Hi, I'd like us to do an automatic cleaner for private pools, for owners who already have a booster pump and a pressure line in the wall. They're tired of vacuuming by hand, and they don't want anything electric in the water. It should run on the pump's water alone, crawl over the floor by itself for 4 to 6 hours a day, and keep what it picks up on board. Plan on 40,000 a year.

The feed hose is fixed: 16 mm bore, 22 mm outside. At the cleaner you get 1.7 to 2.2 bar and at most 60 litres a minute. Everything under pressure has to hold 3.3 bar. Pools run from 0.9 m to 3 m deep, and nothing but the hose may break the surface at the shallow end. Keep the head under 250 mm wide so it gets between steps and walls, and the whole thing under 4 kg dry, because people lift it out by hand. It should travel at 0.2 to 0.3 m/s; faster than that and it just stirs up the dirt. It has to take leaves, grit and acorns up to 15 mm, and also get at dirt in corners where the head itself won't fit.

It will get knocked over, so it must come back onto its feet from lying on its side. People will also tug the hose, so allow 100 N sideways at the hose connection. Nothing may fall back into the pool when the pump stops. Emptying it, and trimming its course to suit the pool, must work by hand without tools, and the course has to stay as set. It lives in chlorinated water and strong sun.

**Design reasoning**

## What 60 litres a minute allows

At 2.2 bar a jet leaves at √(2 × 220,000 / 1000) = 21 m/s. One litre a second therefore feeds at most 48 mm² of nozzle, and that area has to drive, suck, push and sweep.

| Nozzle | Bore, mm | Area, mm² |
|---|---|---|
| Suction, two | 3.5 | 19.2 |
| Thrust | 3.2 | 8.0 |
| Turbine | 3.0 | 7.1 |
| Sweep tail | 3.0 | 7.1 |
| Total | | 41.4 |

That is 52 l/min before losses. Thrust is 2 × 8.0 mm² × 0.22 MPa = 3.5 N. A 4 mm bore would give 5.5 N, about the head's whole weight in water (estimated 5.6 N).

## Choices that shape the head

| Question | Chosen | Alternative | Why it loses |
|---|---|---|---|
| Holding 0.2 to 0.3 m/s | Turbine geared to the front wheels, helped by a thrust jet | Thrust jet alone | Only drag and slope would set the speed |
| Reduction of about 15:1 | One pinion inside the rim of each front wheel | Two stages of 3.9:1 | Adds a countershaft, its bearings and a second mesh for sand to enter |
| Suction | Two jets at the wall of a straight tube | One 5 mm jet in the middle | Leaves about 27 mm on each side, with an arm across the way for twigs to catch on |
| Righting | Float high up, ballast low | Ballast alone | Its centre of weight stays above the floor line, so a head on its side stays there |
| Feed mast | Foot plus a saddle at z 184 | Foot only | 39 MPa at the foot under the side pull, about where ASA yields |
| Bag fixing | Bayonet | Screwed band clamp | Needs a tool |

## A gear mesh that lives in sand

Tyres of 160 mm turn at 30 rpm for 0.25 m/s. A 7-tooth pinion and 108 teeth in the rim, module 1.25, give 15.4:1, so the turbine turns at 463 rpm. The mesh is open, with 0.4 mm of backlash and 0.7 mm at the roots of the rim's teeth.

The centres are 63.1 mm apart, and the estimated tolerance before contact is lost is 0.38 mm. Axles and shaft bearings therefore sit on one moulded deck, on 4 mm pegs with 0.05 mm of play. Axles held in the covers would add the play of the seam. The shaft is 12 mm stainless 316 with a pinion cut on each end. Spent turbine water runs into the body and out through the grille, so the shaft needs no seal.

## The mast and its pressure joint

Water enters the mast, which branches to the sweep hose and the turbine. The rest goes down into a manifold for the thrust and suction jets. At 3.3 bar the foot joint is pushed apart by π/4 × 23.2² × 0.33 = 140 N. Two screws clamp mast flange, deck and manifold together and carry it.

The 100 N pull acts at z 313. At the saddle this is 12.9 Nm on a section 21 outside and 14 bore, or 18 MPa.

The thrust nozzle sits on a 16 mm ball, squeezed between an O-ring and a plate. It is aimed by hand up to 15° each way, and the O-ring's friction holds it. A hand screw throttles the sweep branch over three turns.

## Getting back on its feet

On its side, the head rolls back only if its net weight acts below the tyres' lower edge. Only lift placed high can do that. The float is 70 × 114 mm, displaces about 300 cm³ and sits at z 260. Two steel bars of 0.13 kg each lie in the keels to keep the wheels down. The result is an estimated 11 mm below the floor line.

Air trapped under the rear deck, an estimated 118 cm³, would lift the rear wheels, so each bay has vent holes.

## From floor to bag

The body's floor arches from about 10 mm at the keels to 20 mm in the middle. A bell leads into a tube that narrows from 65 to 62 mm, and the two jets leave a round way of about 45 mm. A slit rubber cone on the tube opens with the flow and springs back when it stops. Moulded slits would still gape by 0.8 mm then, with a 4 mm hole at the tip, and grit would drop through. The cone is therefore moulded whole, tip included, and slit with a blade, which takes no rubber away, so its lips meet. A skirt 0.3 mm tight all round would pull them apart again. This one measures 69.5 mm inside on a rim of 69.1, so it sits unstretched with 0.2 mm of play all round, and hooks 0.6 mm under the rim.

The mesh bag twists on by 20° and opens at the top under a snap closure, so it is emptied in place. A clip ties it to the feed hose. A whipping tail hose with its own jet reaches the corners, and rings on it take the wear.

## Pieces, materials and processes

At 40,000 a year, moulds suit nearly every plastic piece.

| Pieces | Material | Process and what it asks |
|---|---|---|
| Covers, frame, mast, manifold, turbine cover, shield, jet plate, hub caps, sweep screw, bag clip | ASA, for sun | Injection moulding; even walls, draft, straight passages |
| Wheels, axles, turbine, bearing housings, jets | Acetal, for sliding and stiffness | Injection moulding; axle threads tapped afterwards |
| Spacers | Acetal | Sawn from tube |
| Drive shaft | Stainless 316 | Turned and hobbed; a neck behind each pinion |
| Axle plates; ballast | Stainless 316 | Stamped; sawn and drilled |
| Tyres, debris valve | EPDM | Rubber moulding; the valve slit afterwards |
| Float halves | HDPE | Moulded and welded; a step locates them |
| Sleeves; wear rings | PVC; TPU | Injection moulding |
| Jet collar; scrubber | PVC; foam | Sawn from tube |
| Bag collar, closure, catch and hinge strips | PP | Injection moulding; thin edges for the needle |
| Bag panels, bands, strap | Polyester | Cut and sewn |

## Bought parts

- Acetal ball bearings with stainless balls: eight 6902 and two 6801.
- TPU hoses, 8 × 12 and 12 × 16, with seven nylon clamps.
- Three EPDM O-rings.
- 25 screws ST4.2 × 16, four ST4.8 × 50, the mast's M4 bolt and nut, the float's dowel screw, and nylon wheel screws with washers.

## Order of assembly

1. Bolt the mast to the frame, then screw on the manifold with its O-ring. Fit the thrust jet and plate.
2. Slide in the suction jets and clamp their hoses.
3. Build the shaft with turbine, spacers and bearings, and set it on the deck. Screw on turbine cover, shield and axles, then clamp the turbine hose.
4. Screw the ballast into the bottom cover and close the covers from below.
5. Fit the wheels and caps, sweep screw, float and tail.
6. Snap on the debris valve, sew the bag with its collar, fit its closure and twist it on.

## Check against the brief

| Target | Verdict |
|---|---|
| 60 l/min | Met: 52 before losses |
| 250 mm wide | Met: 220 over the tyres |
| Feed hose 16 × 22 mm | Fits by size: tail 16.6 with a 17.2 barb, clip 22. A clamp to hold it on the mast against 77 N at 3.3 bar isn't in the model yet |
| Submerged at 0.9 m | Met: about 675 mm high |
| 4 kg dry | Estimated 3.4 kg; to be weighed |
| 0.2 to 0.3 m/s | Missed at the top by estimate, 0.23 to 0.31: the turbine nozzle's core pin must be thinner than 3.0 mm, by how much is to be worked out, then tested |
| 3.3 bar | Mast and manifold walls under 5 MPa, where ASA yields at about 39; hose joints to be tested |
| 100 N side pull | Mast 18 MPa, under half of yield; saddle and lug to be pull-tested |
| 3 m depth | Float shell 0.03 × 35 / 2.2 = 0.5 MPa; weld to be leak-tested |
| 15 mm acorns | They fit under the middle 90 mm or so, lift to be tested; missed at the keels, where the gap is about 10, and left for a later pass. That stays open: the keels must rise past 15, or the buyer be asked whether a later pass will do. At 0.2 m/s the middle covers 0.09 × 0.2 × 14,400 = 259 m² in 4 hours, a pool of 8 × 4 m eight times over. Whether an acorn jams under a keel is to be tested |
| Corners; nothing falls back | To be tested in water, with grit lying on the cone's closed lips |
| Rights itself | To be tested; the margin is small: 5.6 N × 0.011 m = 0.06 Nm, used up by 0.2 N of grit (weighed in water) in the bag 0.3 m above the floor line. Float and ballast must both grow, sized for a loaded bag |
| Emptying and trimming by hand | Met by layout; hold of the aim to be tested |
| 4 to 6 hours a day, chlorine, sun | Soak and wear tests; acetal is the plastic to watch in chlorine |

Weak spots, the first two still open:

- With the feed hose taut, the thrust jet lifts the nose with 3.54 N × 0.271 m = 0.96 Nm. The estimated 4.8 N on the front wheels resists with 1.0 Nm, only 5% more. The ballast must grow or sit further forward before release.
- The pegs' 0.05 mm of play is less than mouldings scatter, so some will go in tight. More would eat into the 0.38 mm that the mesh allows. The fit is to be worked out from the measured scatter.
- The valve stays on the tube, so a full bag is taken off with the head tipped over.
- Forced too far back, the bag's closure snaps out of one eye and has to be pressed in again.

design.py (build123d, millimetres) builds the pieces and their assembly, and ends with product, the parts list, where each made piece names the folder of its shop programs. Its other words: bodies: what moves as one, the first standing still; joins: how the copies of a body hold; joints: a tree, each at 0 in the pose drawn; after: joints that move first; holds_by: the pair that keeps a setting, or hand, or load; flexible: thin and springy; stops: copies that meet at the end of a range; couples: gears, screws, belts and cables; rolls: how it runs on the floor; order: each copy with the way it comes from, and how far; show: about six seconds of the product at work; comes_out: pulls right out; along: threaded on before the wire is fixed; tube: a soft hose that may be pinched shut; bends: pressed aside as the other moves; in_place: wound, tied or threaded where it sits; yearly: how many are made in a year; spec: the ratings, loads, sizes and flows of such a product; turn: leaves its place by turning. Part 1 of 2:

FILE: design.py
"""Pressure-side automatic pool cleaner. It drives toward -y."""
from functools import cache
from math import acos, cos, hypot, pi, radians, sin, tan

from build123d import *

CUT, KEEP = Mode.SUBTRACT, Mode.INTERSECT
X, Y, Z = Vector(1, 0, 0), Vector(0, 1, 0), Vector(0, 0, 1)
SIDES = (1, -1)
WALL = 2.5
PILOT, CLEAR, BOSS_D = 3.3, 4.6, 9  # for ST4.2 screws
DOWEL_D, DOWEL_PLAY = 4, 0.05  # moulded pegs that set axles and shaft bearings on the deck

# Wheels and drive
TYRE_D, AXLE_Y, WHEEL_X, WHEEL_W = 160, 105, 79, 30
AXLE_Z = TYRE_D / 2
RIM_R, CHANNEL_R, CHANNEL_Z, CAP_R, WEB_Z, CATCH_Z, HOOKS = 72, 70, 10, 60.8, 27, 15, 3
BORE, RACE_D, RACE_W, RACE_Z = 15, 28, 7, (2, 15.7)  # ball bearing 6902
AXLE_END, TYRE_STRETCH = 23, 1.4
MODULE, PINION_TEETH, RING_TEETH, PRESSURE_ANGLE, SHIFT, FACE = 1.25, 7, 108, 25, 0.4, 8
BACKLASH, ROOT_GAP = 0.4, 0.7  # room for sand in the mesh
SHAFT_Y = -AXLE_Y + MODULE * (RING_TEETH - PINION_TEETH) / 2
SHAFT_D, SHAFT_END, NECK_D, NECK_X, PINION_X = 12, 85.5, 6.2, 67, 78
SHAFT_RACE_D, SHAFT_RACE_W, SHAFT_RACE_X = 21, 5, -3  # ball bearing 6801
TURBINE_X, TURBINE_R, TURBINE_HUB, BLADES, BLADE_W, JET_R = -42, 38, 16, 12, 14, 32
DRUM_R, DRUM_W, DRUM_SCREWS = 43, 24, [(17.5, -28), (17.5, 28), (-17.5, -35.5)]
PILLOW_X, PILLOW_W, PILLOW_PITCH, PILLOW_DOWELS, FOOT = 62, 9, 36, [(1, -26), (1, 26)], 3
SPACER_D, SPACER_WALL, END_PLAY = 14.5, 1.1, 0.5
SHORT_SPACER = PILLOW_X + SHAFT_RACE_X + TURBINE_X - TURBINE_HUB / 2 - END_PLAY
LONG_SPACER = SHORT_SPACER - 2 * TURBINE_X
SHIELD_X, SHIELD_L, SHIELD_SCREWS = 20, 68, [(-20, -17), (20, -17)]
PAD_X, PAD_T, PAD_PITCH, PAD_DOWELS, PLATE_T = 57, 4, 12, (64.5, 45), 1.2

# Covers
BODY_X, SHOULDER_R, SIDE_LEAN, SEAM_RISE, SEAM_GAP = 76, 9, 6, 7.5, 0.3
CROWN = [(-177.6, 70), (-176.5, 88), (-171, 112), (-156, 137), (-132, 154), (-100, 163.5), (-62, 164), (-12, 160.5),
         (35, 168), (85, 178.5), (115, 172.5), (149, 149), (172, 118), (180.5, 88), (181.8, 70)]  # y, z
ARCHES = [(-94, 74), (94, 77)]  # y, radius
PANEL_RISE, PANEL_Z, PANEL_W, PANEL_R, PANEL_END, PANEL_LINE = 1.9, 96, (94, 112), 21, 168, -133
GRILLE_W, GRILLE_H, GRILLE_Z, LOUVRES = 85, 30, 117, 7
GRILLE_RIBS = (-25.5, -8.5, 8.5, 25.5)  # x of the ribs behind the louvres
TURRET = [(130, 58, 138, 125), (208, 44.5, 52, 120)]  # z, half width, reach to the front and to the rear
FACET_X, FACET_Z = 46.5, 196  # the flat on each side of the turret, at its top
TURRET_RIM = [(-40, 205), (20, 203), (65, 195.5), (110, 181.5), (165, 142)]  # y, z
FLOOR_Z, FLOOR_RISE, CHIN_R = 9, 11, 62
COVER_SCREWS = [(s * 58, y) for s in SIDES for y in (-153, 164)]
BELL_Z, THRUST_NOTCH, GUIDE_Y = 28, 50, (-15, 55)
DRAINS = [(s * 60, y) for s in SIDES for y in (-70, 90)]
BALLAST, BALLAST_X, BALLAST_Y, BALLAST_Z, BALLAST_PITCH = (20, 136, 6), 58, 32, 25, 80
BALLAST_SCREWS = [(s * BALLAST_X, BALLAST_Y + k * BALLAST_PITCH / 2) for s in SIDES for k in SIDES]

# Frame
DECK_Z, DECK_T, DECK_X, DECK_FALL, SKIRT, PILLAR_Z = 72, 3, 71, 0.6, 11, 100
UNDER_DECK = DECK_Z - DECK_T
DECK_VENTS = [(s * x, y) for s in SIDES for x, y in ((52, 53), (34, 84), (28, 129))]  # they let the air out from between the rear ribs
TUBE_Y, TUBE_D, TUBE_BORE, TUBE_TOP = 32, 67.5, 62, 224.5
BEAD_R, BEAD_H = TUBE_D / 2 + 0.8, 2  # the tube's rim, which holds the debris valve
POST_D, POST_Z, POST_R, RIBS = 7, 216, 41, 8
LUG_Y, LUG_Z, LUG_T, SADDLE_Y, SADDLE_Z = 77, 203, 3, 93, 184

# Water ways
MAST_Y, MAST_D, MAST_SHOULDER, MAST_TOP = 98, 21, 278, 315
SPIGOT_D, SPIGOT_L, FLANGE_T, JET_Z = 20, 13, 3.5, 44
MANIFOLD_SCREWS = [(s * 20.5, 0) for s in SIDES]  # they clamp the mast's flange, the deck and the manifold together
HOSE, SWEEP_HOSE, BARB_L, CLAMP_W = (8, 12), (12, 16), 15, 7  # bore, outside
BARB_ROOT, DRUM_BARB, TAIL_Y, TAIL_Z, HOSE_BEND = 13, 44, 27, 86, 35
VENTURI_TURN, VENTURI_U, VENTURI_BARB, VENTURI_NECK = 30, 23, 38.5, 11
BALL_Y, BALL_D, GATE_FLAT, BALL_SCREWS, JET_PLATE_Y, JET_PLATE_T = 50, 16, 7.5, 30, 1.5, 4.5
NOZZLE = {"thrust": 3.2, "venturi": 3.5, "turbine": 3, "sweep": 3}
SWEEP_Z, SWEEP_ROOT = 211, 30
VALVE_Y, VALVE_BOSS, VALVE_LIFT, VALVE_L, HEAD_L, GLAND_D, GLAND_L = 19, 28, 4.5, 32.3, 13, 11.3, 9.5
LEAD_IN_D, LEAD_IN_ANGLE = 12.3, 20  # the gland's mouth, which takes the O-ring in unharmed
FLOAT_Z, FLOAT_Y, FLOAT_D, FLOAT_L, FLOAT_WALL, ARM_L = 260, 188, 70, 114, 2.2, 32
VALVE_THREAD, RELIEF = (10, 1.5, 6, 15), 3  # M10: diameter, pitch, shoulder, length; the relief holds O-ring 8 x 2
ARM_D, FLOAT_RING, FLOAT_NECK = 13.5, 20, FLOAT_Y - MAST_Y - ARM_L
STUD_D, STUD_L, STUD_PILOT = 6, 40, 4.7  # a dowel screw, which forms its own tight threads in arm and float; the arm has no moulded thread
SWEEP_PATH = [(0, MAST_Y + SWEEP_ROOT, SWEEP_Z, 0), (0, 196, SWEEP_Z, 42), (74, 185, 203, 90), (187, 149, 140, 70), (268, 63, 78, 45), (264, -19, 54, 45),
              (240, -106, 40, 22), (270, -142, 30, 22), (342, -139, 19, 18), (384, -55, 23, 50), (378, 40, 24.5, 0)]  # x, y, z, bend radius
SLEEVES = [(2, 0.64), (3, 0.52), (4, 0.58), (5, 0.52), (7, 0.5), (8, 0.56)]  # leg of the path, share of its length
SLEEVE_L, SLEEVE_D, RING_D, RING_W, GROOVE_D = 48, 27, 35, 10, 25.8
SCRUBBER_D, SCRUBBER_L, COLLAR_D, COLLAR_L = 47, 70, 26, 20

# Bag
SEAT_Z, SKIRT_Z, SKIRT_R, NECK_R, HEM_Z, COLLAR_TOP = TUBE_TOP + 4.5, 223, 40, 34.3, 249, 270
TWIST, DETENT, LIP_SQUEEZE = 20, 0.8, 0.6
CLOTH, SEAM, BAG_TOP, MOUTH_X, MOUTH_Y, MOUTH_TILT, PLEAT_GAP = 0.4, 6, 660, 1.05, 71, 6, 0.05
TAPE, MOUTH_L, MOUTH_BAND = 0.8, 118, 19
BAND_X = MOUTH_X + TAPE
BAG_SIDE = [(NECK_R + 1.2, 346), (24, 413), (12.5, 500), (5.3, 575), (MOUTH_X, 630)]  # half width, z
BAG_FRONT = [(-5, 338), (10, 388, 60), (12, 690)]  # y, z
BAG_BACK = [(35, 296), (100, 356), (122, 382), (138, 414), (135, 470), (131, 570), (131, 680)]  # y, z
FRONT_PLEAT = [(345, -3, -8, 1), (372, 11, 1, 7), (400, 23, 10, 11.5), (425, 27, 10, 11.5), (460, 31, 10.5, 10), (500, 34, 11, 8), (570, 44, 11, 2.4), (610, 67, 12, PLEAT_GAP), (685, 67, 12, PLEAT_GAP)]  # z, y of its root, y of its lips, half width there
REAR_PLEAT = [(322, 74, 90, 8), (420, 96, 138, 14), (500, 104, 133, 7.5), (570, 98, 131, 2.4), (610, 75, 131, PLEAT_GAP), (685, 75, 131, PLEAT_GAP)]  # room for the feed hose
CLOSURE_L, CLOSURE_T, CATCH_Y, TAB_L, STRIP_Z, STRIP_T = 100, 1.5, 38, 20, -6, 3.4
CLOSURE_X = BAND_X + STRIP_T - 0.8  # its legs spring apart, and press the four layers of the mouth together
PIVOT_D, PIVOT_L, EYE_THROAT, CLOSURE_SWING = 3, 3, 2.6, 220
PIVOT_X = -CLOSURE_X - PIVOT_D / 2
STRAP_W, STRAP_Y, CLIP_Y = 12, (50, 94), 118


def toward(way, origin=(0, 0, 0)):
    return Plane(origin, z_dir=way)


def slope(degrees):
    return tan(radians(degrees))


def outline(corners, plane=Plane.XY):
    """A flat face through corners (u, v), or (u, v, radius) where they are rounded."""
    face = Face(Wire.make_polygon([c[:2] for c in corners]))
    for u, v, radius in (c for c in corners if len(c) == 3):
        face = face.fillet_2d(radius, [face.vertices().sort_by_distance((u, v, 0))[0]])
    return plane * (face if face.normal_at().Z > 0 else -face)


def turned(profile, at=Plane.XY, angle=360):
    """A profile of (radius, height) revolved about the plane's normal."""
    return at * Solid.revolve(outline(profile, Plane.XZ), angle, Axis.Z)


def slab(face, half):
    """A face thickened to both sides."""
    way = face.normal_at() * half
    return Solid.extrude(face.translate(-way), way * 2)


def pin(d, length, at=Plane.XY, draft=0.5):
    """A round boss or core pin, d across at its root."""
    return turned([(0, 0), (d / 2, 0), (d / 2 - length * slope(draft), length), (0, length)], at)


def dowel(x, y, z):
    """A chamfered peg that points down."""
    r = DOWEL_D / 2
    return turned([(0, 0), (r, 0), (r, DECK_T - 0.7), (r - 0.5, DECK_T - 0.2), (0, DECK_T - 0.2)], toward(-Z, (x, y, z)))


def barb(hose, at, back):
    """A hose tail, with a shank that runs back into its body."""
    r = hose[0] / 2 + 0.1
    return turned([(0, -back), (r + 2, -back), (r + 2, -0.2), (r, 0), (r, BARB_L - 4), (r + 0.4, BARB_L - 4), (r - 0.3, BARB_L), (0, BARB_L)], at)


def tube(d, wall, length):
    with BuildPart() as p:
        with BuildSketch():
            Circle(d / 2)
            Circle(d / 2 - wall, mode=CUT)
        extrude(amount=length)
    return p.part


# ---- Covers

def below_seam(lift=0):
    """All that lies under the seam, which arches across the nose and the tail."""
    z, x = AXLE_Z + lift, BODY_X - SHOULDER_R - 1
    with BuildPart() as p:
        with BuildSketch(Plane.XZ):
            with BuildLine():
                ThreePointArc((-x, z), (0, z + SEAM_RISE), (x, z))
                Polyline((x, z), (200, z), (200, -100), (-200, -100), (-200, z), (-x, z))
            make_face()
        extrude(amount=300, both=True)
    return p.part


def crown(inset):
    """The side view of the top cover, right across the body."""
    line = Edge.make_spline([Vector(0, y, z) for y, z in CROWN])
    line = Edge.make_spline([line @ (k / 30) + (line % (k / 30)).cross(X) * inset for k in range(31)])
    return slab(Face(Wire([line, Edge.make_line(line @ 1, line @ 0)])), 90)


def flanks(inset, lean):
    """The room between two side walls that lean in upward."""
    rows = [(BODY_X - inset - (z - AXLE_Z) * slope(lean), z) for z in (-10, 220)]
    return slab(outline(rows + [(-x, z) for x, z in rows[::-1]], Plane.XZ), 250)


def turret(inset):
    ovals = []
    for z, half, front, rear in TURRET:
        at = Plane((0, TUBE_Y, z))
        ovals.append(Wire([Edge.make_ellipse(half - inset, rear - inset, at, 0, 180), Edge.make_ellipse(half - inset, front - 1.5 * inset, at, 180, 360)]))
    facets = [(FACET_X - inset - (z - FACET_Z) * slope(1.5), z) for z in (120, 220)]
    return Solid.make_loft(ovals, ruled=True) & slab(outline(facets + [(-x, z) for x, z in facets[::-1]], Plane.XZ), 250)


def above_turret():
    rim = Edge.make_spline([Vector(0, y, z) for y, z in TURRET_RIM])
    return slab(Face(Wire([rim, *Wire.make_polygon([rim @ 1, rim @ 1 + Z * 90, rim @ 0 + Z * 29, rim @ 0], close=False).edges()])), 70)


@cache
def top_body(inset):
    """The solid shape of the top cover, or of what lies inset within it."""
    with BuildPart() as panel:
        for y, width in zip((-167 if inset else -190, PANEL_END - inset), PANEL_W):
            with BuildSketch(Plane.XZ.offset(-y)), Locations((0, PANEL_Z + inset + 70)):
                RectangleRounded(width - 2 * inset, 140, PANEL_R - inset)
        loft(ruled=True)
        add(crown(inset - PANEL_RISE), mode=KEEP)
    with BuildPart() as p:
        add(crown(inset))
        add(flanks(inset, SIDE_LEAN), mode=KEEP)
        fillet([e for e in p.edges() if e.length > 400], SHOULDER_R - inset)
        for y, r in ARCHES:
            for s in SIDES:
                x, r0 = BODY_X - 0.4 - inset, r - inset / 2
                add(turned([(0, 50), (r + 6 - inset, 50), (r + 6 - inset, x - 7 + inset / 2, 5), (r0, x, 4), (0, x)], toward((s, 0, slope(1)), (0, y, AXLE_Z - 1.3))))
        add(panel.part)
        add(turret(inset))
        add(Solid.make_box(400, 600, 100, Plane((-200, -300, DECK_Z + 2 - inset / 2 - 100))), mode=CUT)
    return p.part


def seam_notches():
    """Openings in the seam for the stub axles and the drive shaft."""
    return [pin(d, 30, toward(X * s, (s * 60, y, AXLE_Z)), -3) for s in SIDES for y, d in ((-AXLE_Y, 17), (AXLE_Y, 17), (SHAFT_Y, 11))]


def grille():
    """The sunk field of the grille, and the slots between its louvres."""
    face = Plane.XZ.offset(185).shift_origin((0, -185, GRILLE_Z))
    with BuildPart() as field:
        with BuildSketch(face):
            SlotOverall(GRILLE_W + 1, GRILLE_H + 1)
        extrude(amount=-45, taper=1)
        add(crown(0.8 - PANEL_RISE), mode=CUT)
    with BuildPart() as slots:
        with BuildSketch(face):
            for k in range(LOUVRES):
                z = (k - LOUVRES // 2) * (GRILLE_H - 3) / LOUVRES
                with Locations((0, z)):
                    SlotOverall(GRILLE_W - GRILLE_H + 2 * ((GRILLE_H / 2 - 1) ** 2 - z * z) ** 0.5, 2)
            with Locations(*((x, 0) for x in GRILLE_RIBS)):
                Rectangle(2.6, GRILLE_H, mode=CUT)
        extrude(amount=-36)
    return field.part, slots.part


def grille_rib(x):
    # It ties the louvres together from behind
    low, high = GRILLE_Z - 23, GRILLE_Z + 30
    blade = slab(outline([(x - 0.6, low), (x + 0.6, low), (x + 1.1, high), (x - 1.1, high)], Plane.XZ), 190)
    return blade & slab(outline([(-185, low), (-174, low), (-148, high), (-185, high)], Plane.YZ), GRILLE_W)


def make_top_cover():
    with BuildPart() as room:
        add(top_body(WALL))
        add([grille_rib(x) for x in GRILLE_RIBS], mode=CUT)
        for x, y in COVER_SCREWS:
            add(turned([(1.9, 0), (4.75, 0), (5.25, 55), (1.4, 55)], Plane((x, y, PILLAR_Z))), mode=CUT)  # bosses for ST4.8 screws
    with BuildPart() as p:
        add(top_body(0))
        add(room.part, mode=CUT)
        add([above_turret(), below_seam(SEAM_GAP / 2), *seam_notches(), *grille()], mode=CUT)
        add(Solid.make_box(110, 1.2, 30, Plane((-55, PANEL_LINE, 145))) - crown(0.7 - PANEL_RISE), mode=CUT)  # line across the panel
    return p.part


@cache
def bottom_body(inset):
    """The solid shape of the bottom cover: its floor arches up between the wheels."""
    (front, _), (rear, _), sections = CROWN[0], CROWN[-1], []
    for x in (-80, 0, 80):
        z = FLOOR_Z + inset + FLOOR_RISE * (1 - (x / (BODY_X - SHOULDER_R)) ** 2)
        lean, y0, y1 = (100 - z) * slope(2), front + 0.2 + inset, rear - 0.2 - inset
        sections.append(outline([(y0, 100), (y0 + lean, z, CHIN_R - inset), (y1 - lean, z, CHIN_R - inset), (y1, 100)], Plane.YZ.offset(x)).outer_wire())
    with BuildPart() as p:
        add(Solid.make_loft(sections))
        add(flanks(inset, -2), mode=KEEP)
        fillet([e for e in p.edges() if abs(e.center().X) > 60 and e.center().Z < 99], SHOULDER_R - inset)
    return p.part


def bell(inset):
    # The intake under the vacuum tube
    r = TUBE_BORE / 2 + 1 + inset
    return turned([(0, 0), (r + 20, 0), (r, BELL_Z - 2), (r - 0.1, BELL_Z), (0, BELL_Z)], Plane((0, TUBE_Y, 0)))


def screw_wells():
    # The cover screws go up inside the posts
    return [pin(11.6, UNDER_DECK - FOOT - 10, Plane((x, y, 10))) for x, y in COVER_SCREWS]


def thrust_notch():
    # The thrust jet and its screws are reached through this
    w = THRUST_NOTCH / 2
    return slab(outline([(-w - 3, 110), (-w, JET_Z - 14, 10), (w, JET_Z - 14, 10), (w + 3, 110)], Plane.XZ.offset(-170)), 30)


def make_bottom_cover():
    with BuildPart() as room:
        add(bottom_body(WALL))
        add([bell(3.5), *(pin(16.4, UNDER_DECK - 10, Plane((x, y, 10))) for x, y in COVER_SCREWS)], mode=CUT)
        add([turned([(1.55, 14.3), (0, 14.3), (0, 5), (4.6, 5), (4.4, BALLAST_Z), (1.7, BALLAST_Z)], Plane((x, y, 0))) for x, y in BALLAST_SCREWS], mode=CUT)  # bosses
    with BuildPart() as p:
        add(bottom_body(0))
        add(below_seam(-SEAM_GAP / 2), mode=KEEP)
        add(room.part, mode=CUT)
        inner = BODY_X - WALL
        for s in SIDES:  # guides that centre the deck and the top cover
            guide = [(inner - 2, 15), (inner + 0.5, AXLE_Z - 0.3), (inner - 0.9, AXLE_Z - 0.3), (inner - 1.3, AXLE_Z + 3), (DECK_X + 0.4, AXLE_Z + 3), (DECK_X - 0.25, 15)]
            taper = slab(outline([(-1.2, 14), (1.2, 14), (0.55, AXLE_Z + 4), (-0.55, AXLE_Z + 4)], Plane.YZ), BODY_X)
            add([Pos(0, y, 0) * (slab(outline([(s * x, z) for x, z in guide], Plane.XZ), 2) & taper) for y in GUIDE_Y])
        add([bell(0), thrust_notch(), *seam_notches(), *screw_wells()], mode=CUT)
        add([pin(5.4, 5, Plane((x, y, UNDER_DECK - 4)), 0) for x, y in COVER_SCREWS], mode=CUT)
        add([pin(6, 20, Plane((x, y, 0)), 0) for x, y in DRAINS], mode=CUT)
    return p.part


# ---- Frame and what is screwed to it

DECK_SCREWS = {
    "axle": [(s * PAD_X, y + k * PAD_PITCH / 2) for s in SIDES for y in (-AXLE_Y, AXLE_Y) for k in SIDES],
    "pillow": [(s * PILLOW_X, SHAFT_Y + k * PILLOW_PITCH / 2) for s in SIDES for k in SIDES],
    "drum": [(TURBINE_X + x, SHAFT_Y + y) for x, y in DRUM_SCREWS],
    "shield": [(SHIELD_X + x, SHAFT_Y + y) for x, y in SHIELD_SCREWS]}
DECK_DOWELS = [*([(s * x, y) for x in PAD_DOWELS] for s in SIDES for y in (-AXLE_Y, AXLE_Y)),
               *([(s * (PILLOW_X + x), SHAFT_Y + y) for x, y in PILLOW_DOWELS] for s in SIDES)]  # a round hole and a slot for each piece
VENTURIS = [Pos(0, TUBE_Y, JET_Z) * Rot(0, 0, turn) for turn in (VENTURI_TURN, 180 - VENTURI_TURN)]


def deck_falls():
    # Beside the vacuum tube the deck falls a little to both sides, as draft for the mould's slides
    front, rear = TUBE_Y - 38.5, SADDLE_Y + 0.5
    ridge = outline([(front, DECK_Z), (rear, DECK_Z), (rear, TUBE_TOP + 9), (front, TUBE_TOP + 9)], Plane.YZ)
    half = Solid.extrude_taper(ridge, X * 120, -DECK_FALL)
    return half + half.mirror(Plane.YZ)


def mast_seat():
    # The hollow of the saddle in which the mast lies
    return pin(MAST_D + 0.4 - 2 * (SADDLE_Z - UNDER_DECK) * slope(0.5), 170, Plane((0, MAST_Y, UNDER_DECK)), -0.5)

def make_frame():
    half = [(DECK_X, -161, 6), (48, -161, 4), (38, -146, 4)], [(38, 140, 4), (48, 171, 4), (DECK_X, 171, 6)]
    screws, height = sum(DECK_SCREWS.values(), []), TUBE_TOP - UNDER_DECK
    with BuildPart() as p:
        with BuildSketch(Plane.XY.offset(DECK_Z)):  # deck
            add(outline(half[0] + [(-x, y, r) for x, y, r in half[0][::-1] + half[1][::-1]] + half[1]))
        extrude(amount=-DECK_T)
        with BuildSketch(Plane.XY.offset(UNDER_DECK)):  # skirt and cross ribs
            RectangleRounded(2 * DECK_X, 278, 6)
            RectangleRounded(2 * DECK_X - 5, 273, 3.5, mode=CUT)
            with Locations((0, -AXLE_Y + 16), (0, TUBE_Y), (0, 74), (0, AXLE_Y + 16)):
                Rectangle(2 * DECK_X - 2, 2.2)
        extrude(amount=-SKIRT, taper=1)
        add([pin(BOSS_D, 13, toward(-Z, (x, y, DECK_Z))) for x, y in screws])
        add(pin(TUBE_D + 4.5, DECK_Z - BELL_Z - 0.3, toward(-Z, (0, TUBE_Y, DECK_Z))))
        add(deck_falls(), mode=CUT)
        add(pin(TUBE_D + 2 * height * slope(0.5), height, Plane((0, TUBE_Y, UNDER_DECK))))
        with Locations((0, TUBE_Y, 0)):
            add(turned([(0, -BEAD_H), (BEAD_R, -BEAD_H), (BEAD_R, 0, 0.6), (0, 0)], Plane(Z * TUBE_TOP)))
            with PolarLocations(TUBE_D / 2, RIBS - 1, 90 + 360 / RIBS, 360 - 360 / RIBS), Locations((0, 0, 168)):
                Box(2.6, 2.6, 78, rotation=(0, 0, 45))
            add([pin(POST_D, POST_R, toward(X * s, Z * POST_Z), 0) for s in SIDES])  # bayonet posts, in one with the tube
            add(slab(outline([(-38, POST_Z - 3, 1), (-32, POST_Z - 3), (-32, POST_Z + 4), (-38, POST_Z + 4, 1)], Plane.YZ), 2))
        with BuildSketch(Plane.YZ.offset(-LUG_T / 2)):  # lug for the mast's bolt
            add(outline([(LUG_Y - 15, SADDLE_Z), (LUG_Y + 7, SADDLE_Z), (LUG_Y + 7, LUG_Z + 8, 3), (LUG_Y - 15, LUG_Z + 8)]))
        extrude(amount=-LUG_T)
        with BuildSketch(Plane.YZ), Locations((SADDLE_Y, SADDLE_Z)):  # saddle that takes the mast's side loads
            Rectangle(35, 3.4, align=(Align.MAX, Align.CENTER))
        extrude(amount=18, both=True, taper=DECK_FALL)
        add(mast_seat(), mode=CUT)
        add([pin(11.5, PILLAR_Z - DECK_Z, Plane((x, y, DECK_Z))) for x, y in COVER_SCREWS])
        add(pin(TUBE_BORE + 2 * (TUBE_TOP - BELL_Z) * slope(0.5), TUBE_TOP - BELL_Z, Plane((0, TUBE_Y, BELL_Z))), mode=CUT)
        for at in VENTURIS:  # slots for the jets
            w = VENTURI_NECK / 2 + 0.3
            add(at * slab(outline([(-w - 0.4, -20), (w + 0.4, -20), (w, w, w - 0.3), (-w, w, w - 0.3)], Plane.YZ.offset(34)), 6), mode=CUT)
        add([pin(PILOT + 0.15, 13, Plane((x, y, DECK_Z - 13))) for x, y in screws], mode=CUT)
        add([pin(5.8, 32, toward(-Z, (x, y, PILLAR_Z))) for x, y in COVER_SCREWS], mode=CUT)
        add(pin(4.5, 10, toward(-X, (0, LUG_Y, LUG_Z)), 0), mode=CUT)
        with BuildSketch(Plane.XY.offset(DECK_Z)):  # openings for turbine, shaft bearings, dowels and mast, and drain and vent holes
            with Locations((TURBINE_X, SHAFT_Y)):
                RectangleRounded(DRUM_W - 5, 2 * DRUM_R - 5, 2)
            with Locations(*((s * PILLOW_X, SHAFT_Y) for s in SIDES)):
                Rectangle(PILLOW_W + 1, SHAFT_RACE_D + 1.5)
            for hole, slot in DECK_DOWELS:
                with Locations(hole):
                    Circle((DOWEL_D + DOWEL_PLAY) / 2)
                with Locations(slot):
                    SlotOverall(DOWEL_D + 1, DOWEL_D + DOWEL_PLAY, rotation=90 * (hole[0] == slot[0]))
            with Locations((0, MAST_Y)):
                Circle(SPIGOT_D / 2 + 0.2)
                with Locations(*MANIFOLD_SCREWS):
                    Circle(CLEAR / 2)
            with Locations((0, -114)), GridLocations(28, 22, 3, 2):
                Circle(6)
            with Locations((52, -8), (18, -22), (0, -76), (36, -76), *DECK_VENTS):
                Circle(6)
        extrude(amount=-DECK_T, mode=CUT)
    return p.part


def make_ballast():
    # Two of these lie low in the keels: they right the head, and keep its wheels down against float and thrust jet
    with BuildPart() as p:
        Box(*BALLAST, align=(Align.CENTER, Align.CENTER, Align.MIN))
        with GridLocations(0, BALLAST_PITCH, 1, 2):
            Hole(2.5)
    return p.part


def make_axle_blank():
    # The origin is on the axis, in the plane of the wheel's inner edge
    sole, root = DECK_Z - AXLE_Z, DECK_X + 0.5 - WHEEL_X
    hole_x, heel = PAD_X - WHEEL_X, PAD_DOWELS[1] - DOWEL_D - WHEEL_X
    with BuildPart() as p:
        with BuildSketch(Plane.XY.offset(sole)), Locations(((heel + root) / 2, 0)):
            RectangleRounded(root - heel, 28, 2)
        extrude(amount=17, taper=1)
        with BuildSketch(Plane.XY.offset(sole + PAD_T)), Locations((root - 3.5 - 15, 0)):
            RectangleRounded(30, 22, 1)
        extrude(amount=14, taper=-1, mode=CUT)
        add(slab(outline([(heel - 1, sole + PAD_T), (root - 3.5, sole + 17.1), (heel - 1, sole + 17.1)], Plane.XZ), 15), mode=CUT)
        add([dowel(x - WHEEL_X, 0, sole) for x in PAD_DOWELS])
        r, collar = BORE / 2 - 0.015, RACE_Z[0]
        add(turned([(0, root - 1), (r, root - 1), (r, collar - 3), (9.2, collar - 3), (9.2, collar), (r, collar), (r, AXLE_END - 0.5), (r - 0.5, AXLE_END), (0, AXLE_END)], toward(X)))
        add(pin(6.8, AXLE_END - root + 1, AXLE_TAP[2]), mode=CUT)
        add([pin(CLEAR + 0.4, PAD_T, Plane((hole_x, s * PAD_PITCH / 2, sole)), 0) for s in SIDES], mode=CUT)
    return p.part


def tapped(blank, *taps):
    """Drills and taps cored holes. A tap: diameter, thread depth, plane of the mouth, drill, drill depth."""
    with BuildPart() as p:
        add(blank)
        for d, depth, at, drill, drilled in taps:
            add(turned([(0, 0), (d / 2, 0), (d / 2, depth), (drill / 2, depth), (drill / 2, drilled), (0, drilled + 0.3 * drill)], at), mode=CUT)
    return p.part


AXLE_TAP = (8, 20.5, toward(-X, X * AXLE_END), 6.8, 24)  # M8


def make_stub_axle():
    return tapped(make_axle_blank(), AXLE_TAP)


def make_axle_plate():
    with BuildPart() as p:
        with BuildSketch():
            RectangleRounded(13, 21, 2)
            with GridLocations(0, PAD_PITCH, 1, 2):
                Circle(CLEAR / 2, mode=CUT)
        extrude(amount=PLATE_T)
    return p.part


def make_wheel():
    pitch_r, seat = MODULE * RING_TEETH / 2, RACE_D / 2 - 0.04
    tip, root = pitch_r - (1 - SHIFT) * MODULE, SHAFT_Y + AXLE_Y + SHAFT_D / 2 + ROOT_GAP
    gap = lambda r: (MODULE * (pi / 2 + 2 * SHIFT * slope(PRESSURE_ANGLE)) + BACKLASH) / 2 - (r - pitch_r) * slope(PRESSURE_ANGLE)
    back, recess = WEB_Z - 3, CAP_R + 0.2
    with BuildPart() as p:
        add(turned([(seat, RACE_Z[0]), (16.8, RACE_Z[0]), (17.2, back, 1), (recess, back), (recess + 0.1, CATCH_Z), (63.2, CATCH_Z), (63.5, WEB_Z), (tip - 0.3, WEB_Z), (tip, FACE), (tip, 0),
                    (RIM_R, 0), (RIM_R, CHANNEL_Z - 0.5), (CHANNEL_R, CHANNEL_Z), (CHANNEL_R, WEB_Z), (RIM_R, WEB_Z + 0.5), (RIM_R, WHEEL_W), (recess + 0.3, WHEEL_W), (recess, WEB_Z),
                    (seat + 0.3, WEB_Z), (seat, RACE_Z[1] + RACE_W), (seat, RACE_Z[1]), (13, RACE_Z[1]), (12.9, RACE_Z[0] + RACE_W), (seat, RACE_Z[0] + RACE_W)]))
        with BuildSketch(Plane.XY.offset(back)), PolarLocations(39, 2 * HOOKS, 30):  # ribs
            Rectangle(46, 1.8)
        extrude(amount=CATCH_Z - back, taper=1)
        with BuildSketch(), PolarLocations(0, RING_TEETH):  # inner teeth
            Polygon((tip - 0.1, -gap(tip - 0.1)), (root, -gap(root)), (root, gap(root)), (tip - 0.1, gap(tip - 0.1)), align=None)
        extrude(amount=FACE, mode=CUT)
        with PolarLocations(0, HOOKS, -5):  # slots for the hub cap's hooks
            add(turned([(recess - 3.2, back), (recess, back), (recess, WEB_Z), (recess - 3.2, WEB_Z)], angle=10), mode=CUT)
    return p.part


def make_tyre():
    r, z0, z1, lip, seat = TYRE_D / 2, 5, WHEEL_W + 1, RIM_R - TYRE_STRETCH, CHANNEL_R - TYRE_STRETCH
    with BuildPart() as p:
        add(turned([(lip, z0), (r, z0, 2), (r, z1, 2), (lip, z1), (lip, WEB_Z + 0.5), (seat, WEB_Z), (seat, CHANNEL_Z), (lip, CHANNEL_Z - 0.5)]))
        for z, way in ((z0, 1), (z1, -1)):  # wear grooves
            add(turned([(74, z), (76.6, z), (76.2, z + 9 * way, 0.8), (74.4, z + 9 * way, 0.8)]), mode=CUT)
    return p.part


def make_hub_cap():
    catch = CATCH_Z - WEB_Z - 0.2
    with BuildPart() as p:
        add(turned([(12, 0), (CAP_R - 0.1, 0), (CAP_R - 0.2, 2.2, 1.2), (12.2, 3, 0.8)]))
        with PolarLocations(0, HOOKS, -4):  # hooks
            add(turned([(CAP_R - 1.7, 0), (CAP_R - 0.1, 0), (CAP_R, catch), (CAP_R + 0.9, catch), (CAP_R + 0.9, catch - 0.5), (CAP_R - 0.4, catch - 3), (CAP_R - 1.4, catch - 3)], angle=8))
    return p.part


def make_shaft_blank():
    r, neck = SHAFT_D / 2, NECK_D / 2
    half = [(r, NECK_X - 0.5), (r - 0.5, NECK_X), (neck, NECK_X), (neck, PINION_X), (r, PINION_X), (r, SHAFT_END - 0.4), (r - 0.4, SHAFT_END), (0, SHAFT_END)]
    return turned([(r, -z) for r, z in half[::-1]] + half)


def make_drive_shaft():
    # A pinion at each end, and a straight knurl under the turbine
    pitch_r = MODULE * PINION_TEETH / 2
    base, root = pitch_r * cos(radians(PRESSURE_ANGLE)), pitch_r - (1.25 - SHIFT) * MODULE
    involute = lambda r: tan(acos(base / r)) - acos(base / r)
    half_gap = lambda r: (pi / 2 - 2 * SHIFT * slope(PRESSURE_ANGLE)) / PINION_TEETH - involute(pitch_r) + involute(max(r, base))
    flank = [(r * cos(half_gap(r)), r * sin(half_gap(r))) for r in (base, pitch_r, pitch_r + 0.8, SHAFT_D / 2 + 0.1)]
    with BuildSketch() as gap:
        with BuildLine():
            Spline(*flank)
            Polyline((root, 0), (root, flank[0][1] - 0.1), flank[0])
            Polyline(flank[-1], (SHAFT_D, 0))
            mirror(about=Plane.XZ)
        make_face()
    with BuildPart() as p:
        add(make_shaft_blank())
        with BuildSketch(Plane.XY.offset(PINION_X), Plane.XY.offset(-SHAFT_END)), PolarLocations(0, PINION_TEETH, 180 / PINION_TEETH):
            add(gap.sketch)
        extrude(amount=SHAFT_END - PINION_X, mode=CUT)
    return p.part


def make_turbine():
    # The rotor is pressed onto the shaft's knurl, whose crests stand 0.15 proud
    bore, h = SHAFT_D / 2 - 0.04, TURBINE_HUB / 2
    half = [(27, 1.25), (bore + 3.1, 1.25, 1), (bore + 2.9, h), (bore + 0.5, h), (bore, h - 0.8)]
    with BuildPart() as p:
        add(turned(half + [(r, -z, *rest) for r, z, *rest in half[::-1]]))
        with BuildSketch(), PolarLocations(0, BLADES):  # cupped blades
            add(outline([(22, -1.2), (31, 1, 10), (TURBINE_R, -1.5), (TURBINE_R, 0.8), (31, 3.3, 12), (22, 1.2)]))
        extrude(amount=BLADE_W / 2, both=True, taper=1)
    return p.part


def make_turbine_bearing():
    # The housing of a ball bearing, whose shoulder lies outboard. The origin is on the shaft's axis
    sole, w, r, h = DECK_Z - AXLE_Z, PILLOW_DOWELS[1][1] + 3.5, SHAFT_RACE_D / 2 + 2.7, PILLOW_W / 2
    seat, shoulder = SHAFT_RACE_D / 2 - 0.03, SHAFT_RACE_X + SHAFT_RACE_W
    with BuildPart() as belly:
        with BuildSketch(Plane.XY.offset(sole)):
            Rectangle(PILLOW_W, 2 * r)
        extrude(amount=-r, taper=0.6)
        add(pin(2 * r, 12, toward(X, X * -6), 0), mode=KEEP)
    with BuildPart() as p:
        with BuildSketch(Plane.XY.offset(sole)):
            RectangleRounded(PILLOW_W, 2 * w, 2)
        extrude(amount=r - sole + 1, taper=0.6)
        half = [(w, sole), (w, sole + FOOT), (r + 0.1, sole + FOOT, 0.6), (r - 0.1, r, r - 0.3)]
        add(slab(outline(half + [(-y, *rest) for y, *rest in half[::-1]], Plane.YZ), 6), mode=KEEP)
        add([belly.part, *(dowel(x, y, sole) for x, y in PILLOW_DOWELS)])
        add(turned([(0, -h), (seat + 0.5, -h), (seat, 1 - h), (seat, shoulder), (SHAFT_RACE_D / 2 - 1.5, shoulder), (SHAFT_RACE_D / 2 - 1.5, h), (0, h)], toward(X)), mode=CUT)
        add([pin(CLEAR + 0.2, FOOT, Plane((0, s * PILLOW_PITCH / 2, sole)), 0) for s in SIDES], mode=CUT)
    return p.part


def drum_room():
    sole, r = DECK_Z - AXLE_Z, DRUM_R - WALL
    with BuildPart() as p:
        with BuildSketch(Plane.XY.offset(sole)):
            Rectangle(DRUM_W - 4.4, 2 * r + 1)
        extrude(amount=DRUM_R + 10, taper=0.6)
        add(slab(outline([(-r - 0.3, sole), (r + 0.3, sole), (r - 0.7, r, r - 0.5), (-r + 0.7, r, r - 0.5)], Plane.YZ), DRUM_W), mode=KEEP)
    return p.part


def drum_notch():
    w = SPACER_D / 2 + 1
    return slab(outline([(-w - 0.5, DECK_Z - AXLE_Z), (w + 0.5, DECK_Z - AXLE_Z), (w, w, w - 0.3), (-w, w, w - 0.3)], Plane.YZ), DRUM_W / 2)


def drum_nozzle():
    r, tip = NOZZLE["turbine"] / 2, DRUM_BARB + BARB_L
    return turned([(0, 20), (r, 20), (r, 32), (2.6, 36), (2.85, tip), (0, tip)], toward(Y, Z * JET_R))


def make_turbine_cover():
    # The origin is the turbine's centre
    sole, tab = DECK_Z - AXLE_Z, DRUM_SCREWS[0][0]
    with BuildPart() as tabs:
        with BuildSketch(Plane.XY.offset(sole)):
            with Locations(*((x * 0.8, y) for x, y in DRUM_SCREWS)):
                SlotCenterToCenter(tab * 0.4, 10)
            with Locations(*DRUM_SCREWS):
                Circle(CLEAR / 2, mode=CUT)
        extrude(amount=FOOT + 1)
        roof = [(0, sole + FOOT + tab * slope(0.55) - 0.02), (2 * tab, sole + FOOT - tab * slope(0.55) - 0.02), (2 * tab, sole)]
        add(slab(outline(roof + [(-x, z) for x, z in roof[:0:-1]], Plane.XZ), DRUM_R), mode=KEEP)
    with BuildPart() as p:
        add(turned([(0, -DRUM_W / 2), (DRUM_R, -DRUM_W / 2, 2.5), (DRUM_R + 0.3, 0), (DRUM_R, DRUM_W / 2, 2.5), (0, DRUM_W / 2)], Plane((0, 0, 0), x_dir=Y, z_dir=X), 180))
        extrude(p.faces().filter_by(Plane.XY), -sole, -Z)
        add(barb(HOSE, toward(Y, (0, DRUM_BARB, JET_R)), 24))
        add(tabs.part)
        add([drum_room(), drum_notch(), drum_nozzle()], mode=CUT)
    return p.part


def make_shaft_shield():
    # The origin is on the shaft's axis
    sole, r = DECK_Z - AXLE_Z, SPACER_D / 2 + 1.5
    with BuildPart() as p:
        with BuildSketch(Plane.XY.offset(sole)), Locations((0, -6)):
            Rectangle(SHIELD_L, 35)
        extrude(amount=20, taper=1)
        add(slab(outline([(-24, sole), (-r - 0.3, sole), (-r, r, 7), (r, r, 7), (r + 0.3, sole), (r + 2.3, sole), (r + 2, r + 2, 9), (-r - 2, r + 2, 9), (-r - 2.3, sole + FOOT, 1), (-24, sole + FOOT)], Plane.YZ), SHIELD_L), mode=KEEP)
        add([pin(CLEAR, FOOT, Plane((x, y, sole)), 0) for x, y in SHIELD_SCREWS], mode=CUT)
    return p.part


# ---- Water ways

def tail_bore(hose, root, way, at=(0, 0, 0)):
    """The passage from the tip of a hose tail back to the axis."""
    return pin(hose[0] * 0.7, root + BARB_L, toward(-way, way * (root + BARB_L) + at))


def manifold_passages():
    top, face, r = UNDER_DECK - JET_Z, BALL_Y + JET_PLATE_Y, SPIGOT_D / 2 + 0.17
    return {
        "socket": turned([(0, -5.5), (r - 0.15, -5.5, 1), (r + 0.1, top - 2.8), (11.6, top - 2.8), (11.6, top), (0, top)]),  # gland for O-ring 20 x 2, which the deck closes
        "thrust": turned([(0, 0), (4.9, 0), (5.3, BALL_Y - 6.35), (7.6, BALL_Y - 6.35), (BALL_D / 2 + 0.4, face), (0, face)], toward(Y)),  # seat for O-ring 11 x 2
        "right": tail_bore(HOSE, BARB_ROOT, X, Y * TAIL_Y),
        "left": tail_bore(HOSE, BARB_ROOT, -X, Y * TAIL_Y)}


def make_manifold():
    # The origin is where its passages meet
    top, face = UNDER_DECK - JET_Z, BALL_Y + JET_PLATE_Y
    with BuildPart() as p:
        add(turned([(0, -8.5), (13.8, -8.5, 3), (14, 0), (13.7, top), (0, top)]))
        add([barb(HOSE, toward(X * s, (s * BARB_ROOT, TAIL_Y, 0)), 9) for s in SIDES])
        add(turned([(0, 8), (8, 8), (8, BALL_Y - 12), (11.3, BALL_Y - 8), (11.3, face), (0, face)], toward(Y)))
        add([turned([(0, 0), (BOSS_D / 2, 0), (BOSS_D / 2, 14, 1), (0, 16.5)], toward(-Y, (s * BALL_SCREWS / 2, face, 0))) for s in SIDES])
        with Locations((0, face, 0)):  # web that ties these two bosses to the ball's housing
            Box(BALL_SCREWS, 14, 6, align=(Align.CENTER, Align.MAX, Align.CENTER))
        add([pin(BOSS_D + 0.4, top, Plane((x, y, 0))) for x, y in MANIFOLD_SCREWS])
        with BuildSketch():  # web between the two bosses
            SlotCenterPoint((0, 0), Vector(MANIFOLD_SCREWS[0]) * 0.88, 2.8)
        extrude(amount=top - 1, taper=0.6)
        add(manifold_passages().values(), mode=CUT)
        add([pin(PILOT + 0.1, 14, toward(-Y, (s * BALL_SCREWS / 2, face, 0))) for s in SIDES], mode=CUT)
        add([pin(PILOT + 0.1, top, toward(-Z, (x, y, top))) for x, y in MANIFOLD_SCREWS], mode=CUT)
    return p.part


def venturi_passages():
    return tail_bore(HOSE, VENTURI_BARB - VENTURI_U + 2.6, X, X * (VENTURI_U - 2.6)), pin(NOZZLE["venturi"] + 0.25, 14, toward(-Z, (VENTURI_U, 0, 14)))


def make_venturi_jet():
    # The origin is on the vacuum tube's axis
    foot = BELL_Z + 0.3 - JET_Z
    with BuildPart() as p:
        add(pin(VENTURI_NECK, VENTURI_BARB - VENTURI_U - 1, toward(X, X * VENTURI_U), 0))
        add(barb(HOSE, toward(X, X * VENTURI_BARB), 1.5))
        add(turned([(0, -6), (5.6, -6, 3), (5.6, 5), (3.2, 14), (0, 14)], Plane(X * VENTURI_U)))
        with BuildSketch(Plane.XZ), Locations((29.9, foot), (VENTURI_BARB - 1.2, foot)):  # cheeks on both sides of the tube's wall
            Rectangle(2.2, 9 - foot, align=(Align.CENTER, Align.MIN))
        extrude(amount=9, both=True, taper=1)
        with BuildSketch(Plane.XZ), Locations((30, foot)):  # tongue that stands on the intake bell
            Rectangle(7, -foot, align=(Align.MIN, Align.MIN))
        extrude(amount=1, both=True)
        add(venturi_passages(), mode=CUT)
    return p.part


def make_thrust_jet():
    # A nozzle on a ball, with a flat that sinks its gate
    r = NOZZLE["thrust"] / 2
    with BuildPart() as p:
        Sphere(BALL_D / 2)
        split(bisect_by=toward(-X, X * GATE_FLAT))
        add(pin(8.3, 30))
        add(turned([(0, -9), (4.15, -9), (4, 1), (2.6, 8), (r, 26), (r, 30), (0, 30)]), mode=CUT)
    return p.part


def make_jet_plate():
    # The origin is the ball's centre
    with BuildPart() as p:
        with BuildSketch(Plane.XY.offset(JET_PLATE_Y)):
            SlotOverall(BALL_SCREWS + 12, 22)
        extrude(amount=JET_PLATE_T, taper=2)
        Sphere(BALL_D / 2, mode=CUT)
        add(pin(11.7, 8, draft=-1), mode=CUT)  # its edge stops the nozzle at 16 degrees
        add([pin(CLEAR + 0.3, JET_PLATE_T, Plane((s * BALL_SCREWS / 2, 0, JET_PLATE_Y)), 1) for s in SIDES], mode=CUT)
    return p.part


VALVE_MOUTH = toward(X, (-VALVE_BOSS, VALVE_Y, SWEEP_Z))
VALVE_TAP = (10, 13.8, VALVE_MOUTH.offset(GLAND_L), 8.5, 16.1)  # M10
BORE_STEP = MAST_SHOULDER - 4


def mast_passages():
    foot = DECK_Z - SPIGOT_L
    return {
        "foot": pin(16.2, BORE_STEP - foot, Plane(Z * foot)),
        "inlet": pin(12, MAST_TOP - BORE_STEP, toward(-Z, Z * MAST_TOP)),
        "turbine": tail_bore(HOSE, BARB_ROOT, Y, Z * TAIL_Z),
        "sweep": tail_bore(SWEEP_HOSE, SWEEP_ROOT, Y, Z * SWEEP_Z),
        "valve": pin(LEAD_IN_D, 2, VALVE_MOUTH, LEAD_IN_ANGLE) + pin(GLAND_D + 0.1, GLAND_L, VALVE_MOUTH) + pin(8.45, VALVE_L + 0.7 - GLAND_L, VALVE_TAP[2]),
        "arm": pin(STUD_PILOT, STUD_L / 2 + 1, toward(-Y, (0, ARM_L, FLOAT_Z)))}

def make_mast_blank():
    r, foot, ear = MAST_D / 2, DECK_Z - SPIGOT_L, MANIFOLD_SCREWS[0][0]
    with BuildPart() as flange:
        with BuildSketch(Plane.XY.offset(DECK_Z)):
            Ellipse(ear + 6, 13.5)
            with Locations(*MANIFOLD_SCREWS):
                Circle(CLEAR / 2 + 0.1, mode=CUT)
        extrude(amount=FLANGE_T + 1)
        roof = [(0, DECK_Z + FLANGE_T + ear * slope(0.55) - 0.02), (2 * ear, DECK_Z + FLANGE_T - ear * slope(0.55) - 0.02), (2 * ear, DECK_Z)]
        add(slab(outline(roof + [(-x, z) for x, z in roof[:0:-1]], Plane.XZ), MAST_D), mode=KEEP)
    with BuildPart() as p:
        add(flange.part)
        add(turned([(0, foot), (SPIGOT_D / 2 - 0.6, foot), (SPIGOT_D / 2, foot + 2), (SPIGOT_D / 2, DECK_Z), (r, DECK_Z),
                    (r, MAST_SHOULDER - 0.5, 1.5), (8.3, MAST_SHOULDER), (8.3, MAST_TOP - 18), (8, MAST_TOP - 18), (8, MAST_TOP - 6), (8.6, MAST_TOP - 6), (7.6, MAST_TOP), (0, MAST_TOP)]))  # tail for a 5/8 in feed hose
        add(barb(HOSE, toward(Y, (0, BARB_ROOT, TAIL_Z)), 8))
        add(barb(SWEEP_HOSE, toward(Y, (0, SWEEP_ROOT, SWEEP_Z)), SWEEP_ROOT - 3))
        add(turned([(0, -VALVE_BOSS), (8.3, -VALVE_BOSS), (8.6, 0), (8.4, 9.5, 5), (0, 9.5)], toward(X, (0, VALVE_Y, SWEEP_Z))))
        add(turned([(0, 3), (ARM_D / 2 - 0.3, 3), (ARM_D / 2, ARM_L, 0.5), (0, ARM_L)], toward(Y, Z * FLOAT_Z)))
        with BuildSketch(Plane.YZ), Locations((LUG_Y - MAST_Y + 2.5, LUG_Z)):
            RectangleRounded(21, 16, 3)
            with Locations((-2.5, 0)):
                Circle(2.25, mode=CUT)
        extrude(amount=LUG_T / 2, both=True)
        add(mast_passages().values(), mode=CUT)
    return p.part


def make_mast():
    return tapped(make_mast_blank(), VALVE_TAP)


def threaded(d, pitch, root, length):
    """The outline of a male thread with its relief and chamfer, from its shoulder outward."""
    r, core = d / 2, d / 2 - 0.65 * pitch
    return [(core, root), (core, root + RELIEF), (r, root + RELIEF), (r, root + length - 0.6), (r - 0.6, root + length)]


def unthreaded(d, pitch, root, length):
    """The same as it leaves the mould."""
    return [(d / 2 + 0.4, root), (d / 2 + 0.25, root + length)]


def make_sweep_screw(shank=threaded):
    # The origin is under the head; the plain tip crosses the sweep passage
    _, _, root, length = VALVE_THREAD
    with BuildPart() as p:
        add(turned([(0, VALVE_L - 3), (1.4, VALVE_L - 3), (1.7, 0), (2.6, -2), (2.8, -HEAD_L), (6.3, -HEAD_L, 1), (6.5, 0), (GLAND_D / 2 - 0.1, 0), (GLAND_D / 2 - 0.2, root),
                    *shank(*VALVE_THREAD), (3.98, root + length), (3.88, VALVE_L - 0.5), (3.5, VALVE_L), (0, VALVE_L)]))
        with PolarLocations(6.9, 8, 22.5):  # grip flutes
            add(pin(2, HEAD_L, toward(-Z), -1), mode=CUT)
    return p.part


def float_shape(inset):
    """Half of the egg, from its seam along +z."""
    r, h = FLOAT_D / 2, FLOAT_L / 2
    with BuildPart() as p:
        with BuildSketch(Plane.XZ):
            with BuildLine():
                side = TangentArc((r - 0.4 - inset, 0), (22.5 - inset, h - 8 - inset / 2), tangent=(-slope(2), 1))
                end = TangentArc(side @ 1, (11, h - inset), tangent=(-0.9, 1))
                Polyline(end @ 1, (0, h - inset), (0, 0), side @ 0)
            make_face()
        revolve(axis=Axis.Z)
    return p.part


def float_half():
    with BuildPart() as p:
        add([float_shape(0), pin(FLOAT_D, 2.4, draft=2)])  # shell and seam band
        add(float_shape(FLOAT_WALL), mode=CUT)
    return p.part


def float_boss(inset=0):
    # The neck runs on inside the float round its blind hole
    r, foot = 6 - inset, FLOAT_NECK - STUD_L / 2 - 4 + inset
    return turned([(0, foot), (r - 0.3, foot, 3), (r, FLOAT_NECK), (0, FLOAT_NECK)])


def make_float_front():
    r = FLOAT_D / 2 - 1.2
    with BuildPart() as ribs:
        with BuildSketch(Plane.XY.offset(FLOAT_L / 2)), PolarLocations(0, 3, 0, 180):
            Rectangle(FLOAT_D, 1.8)
        extrude(amount=-19, taper=0.6)
        add(float_shape(FLOAT_WALL / 2), mode=KEEP)
    with BuildPart() as p:
        add([float_half(), float_boss(), ribs.part])
        add(pin(FLOAT_RING, FLOAT_NECK - FLOAT_L / 2, Plane(Z * FLOAT_L / 2), 5))  # ring round the neck
        add(pin(STUD_PILOT, STUD_L / 2 + 1, toward(-Z, Z * FLOAT_NECK)), mode=CUT)
        add(turned([(0, 0), (r, 0), (r - 0.05, 1.6), (0, 1.6)]), mode=CUT)  # step for the weld
    return p.part


def make_float_rear():
    r = FLOAT_D / 2 - 1.2
    with BuildPart() as p:
        add(float_half())
        add(turned([(r - 1.2, 0), (r - 0.05, 0), (r - 0.1, -1.5), (r - 1.1, -1.5)]))  # tongue for the weld
    return p.part


def make_sleeve():
    bore, h, w = SWEEP_HOSE[1] / 2 - 0.4, SLEEVE_L / 2, RING_W / 2 + 0.3
    half = [(GROOVE_D / 2, w), (SLEEVE_D / 2, w), (SLEEVE_D / 2, h - 9, 6), (11, h - 6), (10.7, h, 1.5), (bore + 0.25, h)]
    with BuildPart() as p:
        add(turned([(bore, 0)] + [(r, -z, *rest) for r, z, *rest in half[::-1]] + half))
    return p.part


def make_wear_ring():
    bore, w = GROOVE_D / 2 + 0.15, RING_W / 2
    with BuildPart() as p:
        add(turned([(bore, 0), (bore + 0.1, -w), (RING_D / 2, -w, 3.8), (RING_D / 2, w, 3.8), (bore + 0.1, w)]))
    return p.part


def make_sweep_jet():
    # The origin is at the end of the hose
    r = NOZZLE["sweep"] / 2
    with BuildPart() as p:
        add(barb(SWEEP_HOSE, toward(-Z), 3))
        add(turned([(0, -BARB_L), (4.1, -BARB_L), (3.9, -3), (r, 1), (r, 3), (0, 3)]), mode=CUT)
    return p.part


def make_jet_collar():
    return tube(COLLAR_D, (COLLAR_D - SWEEP_HOSE[1]) / 2 + 0.2, COLLAR_L)


def make_scrubber():
    return tube(SCRUBBER_D, (SCRUBBER_D - COLLAR_D) / 2 + 1.5, SCRUBBER_L)


def make_short_spacer():
    return tube(SPACER_D, SPACER_WALL, SHORT_SPACER)


def make_long_spacer():
    return tube(SPACER_D, SPACER_WALL, LONG_SPACER)


# ---- Bag

def make_debris_valve_blank():
    # Rubber of 40 Shore A, moulded whole. The origin is on the tube's rim, under which its skirt hooks with play, so that nothing stretches the cone
    skirt, hook, top = BEAD_R + 0.2, TUBE_D / 2 + 0.2, SEAT_Z - TUBE_TOP + LIP_SQUEEZE
    lip = [(33.5, 1.7), (34.8, top - 0.3), (34, top), (31.1, 1.7)]  # it seals on the collar, and is the bayonet's spring
    return turned([(0, 26), (2.5, 26), (28.5, 0), (skirt, 0), (skirt, -BEAD_H), (hook, -BEAD_H), (hook + 0.1, -BEAD_H - 1.5), (skirt + 1.9, -BEAD_H - 1.5), (skirt + 1.8, 1.7, 0.8),
                   *lip, (28.1, 1.7), (2.8, 27), (0, 27)])


def make_debris_valve():
    with BuildPart() as p:
        add(make_debris_valve_blank())
        with BuildSketch(Plane.XY.offset(28)), PolarLocations(0, 2, 0, 180):  # a blade parts the cone into four lips that meet; its cut is drawn as a hairline
            Rectangle(52, 0.02)
        extrude(amount=-28, mode=CUT)
    return p.part


def collar_bore():
    # It clears the valve's skirt, and leaves a thin wall at the top for the needle
    r = SKIRT_R - 2.8
    return turned([(0, 205), (r + 0.4, 205), (r + 0.2, SKIRT_Z), (r, SEAT_Z), (NECK_R - 2.1, SEAT_Z), (NECK_R - 2.3, HEM_Z - 2), (NECK_R - 1.45, HEM_Z), (NECK_R - 1.25, COLLAR_TOP), (0, COLLAR_TOP)])


def make_bag_collar():
    rim, under, stop = SKIRT_Z, POST_Z - POST_D / 2, POST_D / 2 + 0.1
    hump = [(-8.5, under - 1.3), (-3.4, under + DETENT), (-2.7, under + DETENT), (-1.6, under)]  # the post rides over it and drops into a pocket
    with BuildPart() as hooks:
        with BuildSketch(Plane.YZ):
            add(outline([(20, rim), (17, under - 5.5, 4), (-8.5, under - 5.5, 2), *hump, (stop, under, 3), (stop, rim - 2, 3), (-6, rim - 2), (-9, rim)]))
            add(outline([(-17.3, rim), (-17.3, under - 1, 2.5), (-23.5, under - 1, 2.5), (-24.5, rim)]))  # stop at the way out
        extrude(amount=SKIRT_R + 1)
        Cylinder(SKIRT_R, 600, mode=KEEP)
    with BuildPart() as p:
        add(turned([(0, rim), (SKIRT_R, rim), (SKIRT_R - 0.1, SEAT_Z + 2.4, 1), (36.2, SEAT_Z + 2.4), (36, SEAT_Z + 5, 1), (NECK_R + 0.4, SEAT_Z + 5), (NECK_R - 0.03, HEM_Z), (NECK_R - 0.23, COLLAR_TOP), (0, COLLAR_TOP)]))
        with PolarLocations(0, 2):
            add(hooks.part)
        with BuildSketch(Plane.XY.offset(SEAT_Z + 3)), PolarLocations(NECK_R, RIBS):  # grip ribs
            Rectangle(2.8, 3.5)
        extrude(amount=HEM_Z - SEAT_Z - 3.2, taper=0.6)
        add(collar_bore(), mode=CUT)
    return p.part


MOUTH = Pos(0, MOUTH_Y, BAG_TOP) * Rot(MOUTH_TILT, 0, 0)
MOUTH_UP = Plane(MOUTH).z_dir


def pleat(rows, way, inset):
    """A fold that is tucked into the bag."""
    folds = []
    for z, root, lip, half in rows:
        reach, opening = lip - way * 20, (half - PLEAT_GAP) / abs(root - lip)
        flat, wide = PLEAT_GAP + inset * (hypot(1, opening) - opening), PLEAT_GAP + opening * abs(root - reach) + inset * hypot(1, opening)
        folds.append(outline([(-flat, root + way * inset), (flat, root + way * inset), (wide, reach), (-wide, reach)], Plane.XY.offset(z)).outer_wire())
    return Solid.make_loft(folds, ruled=True)
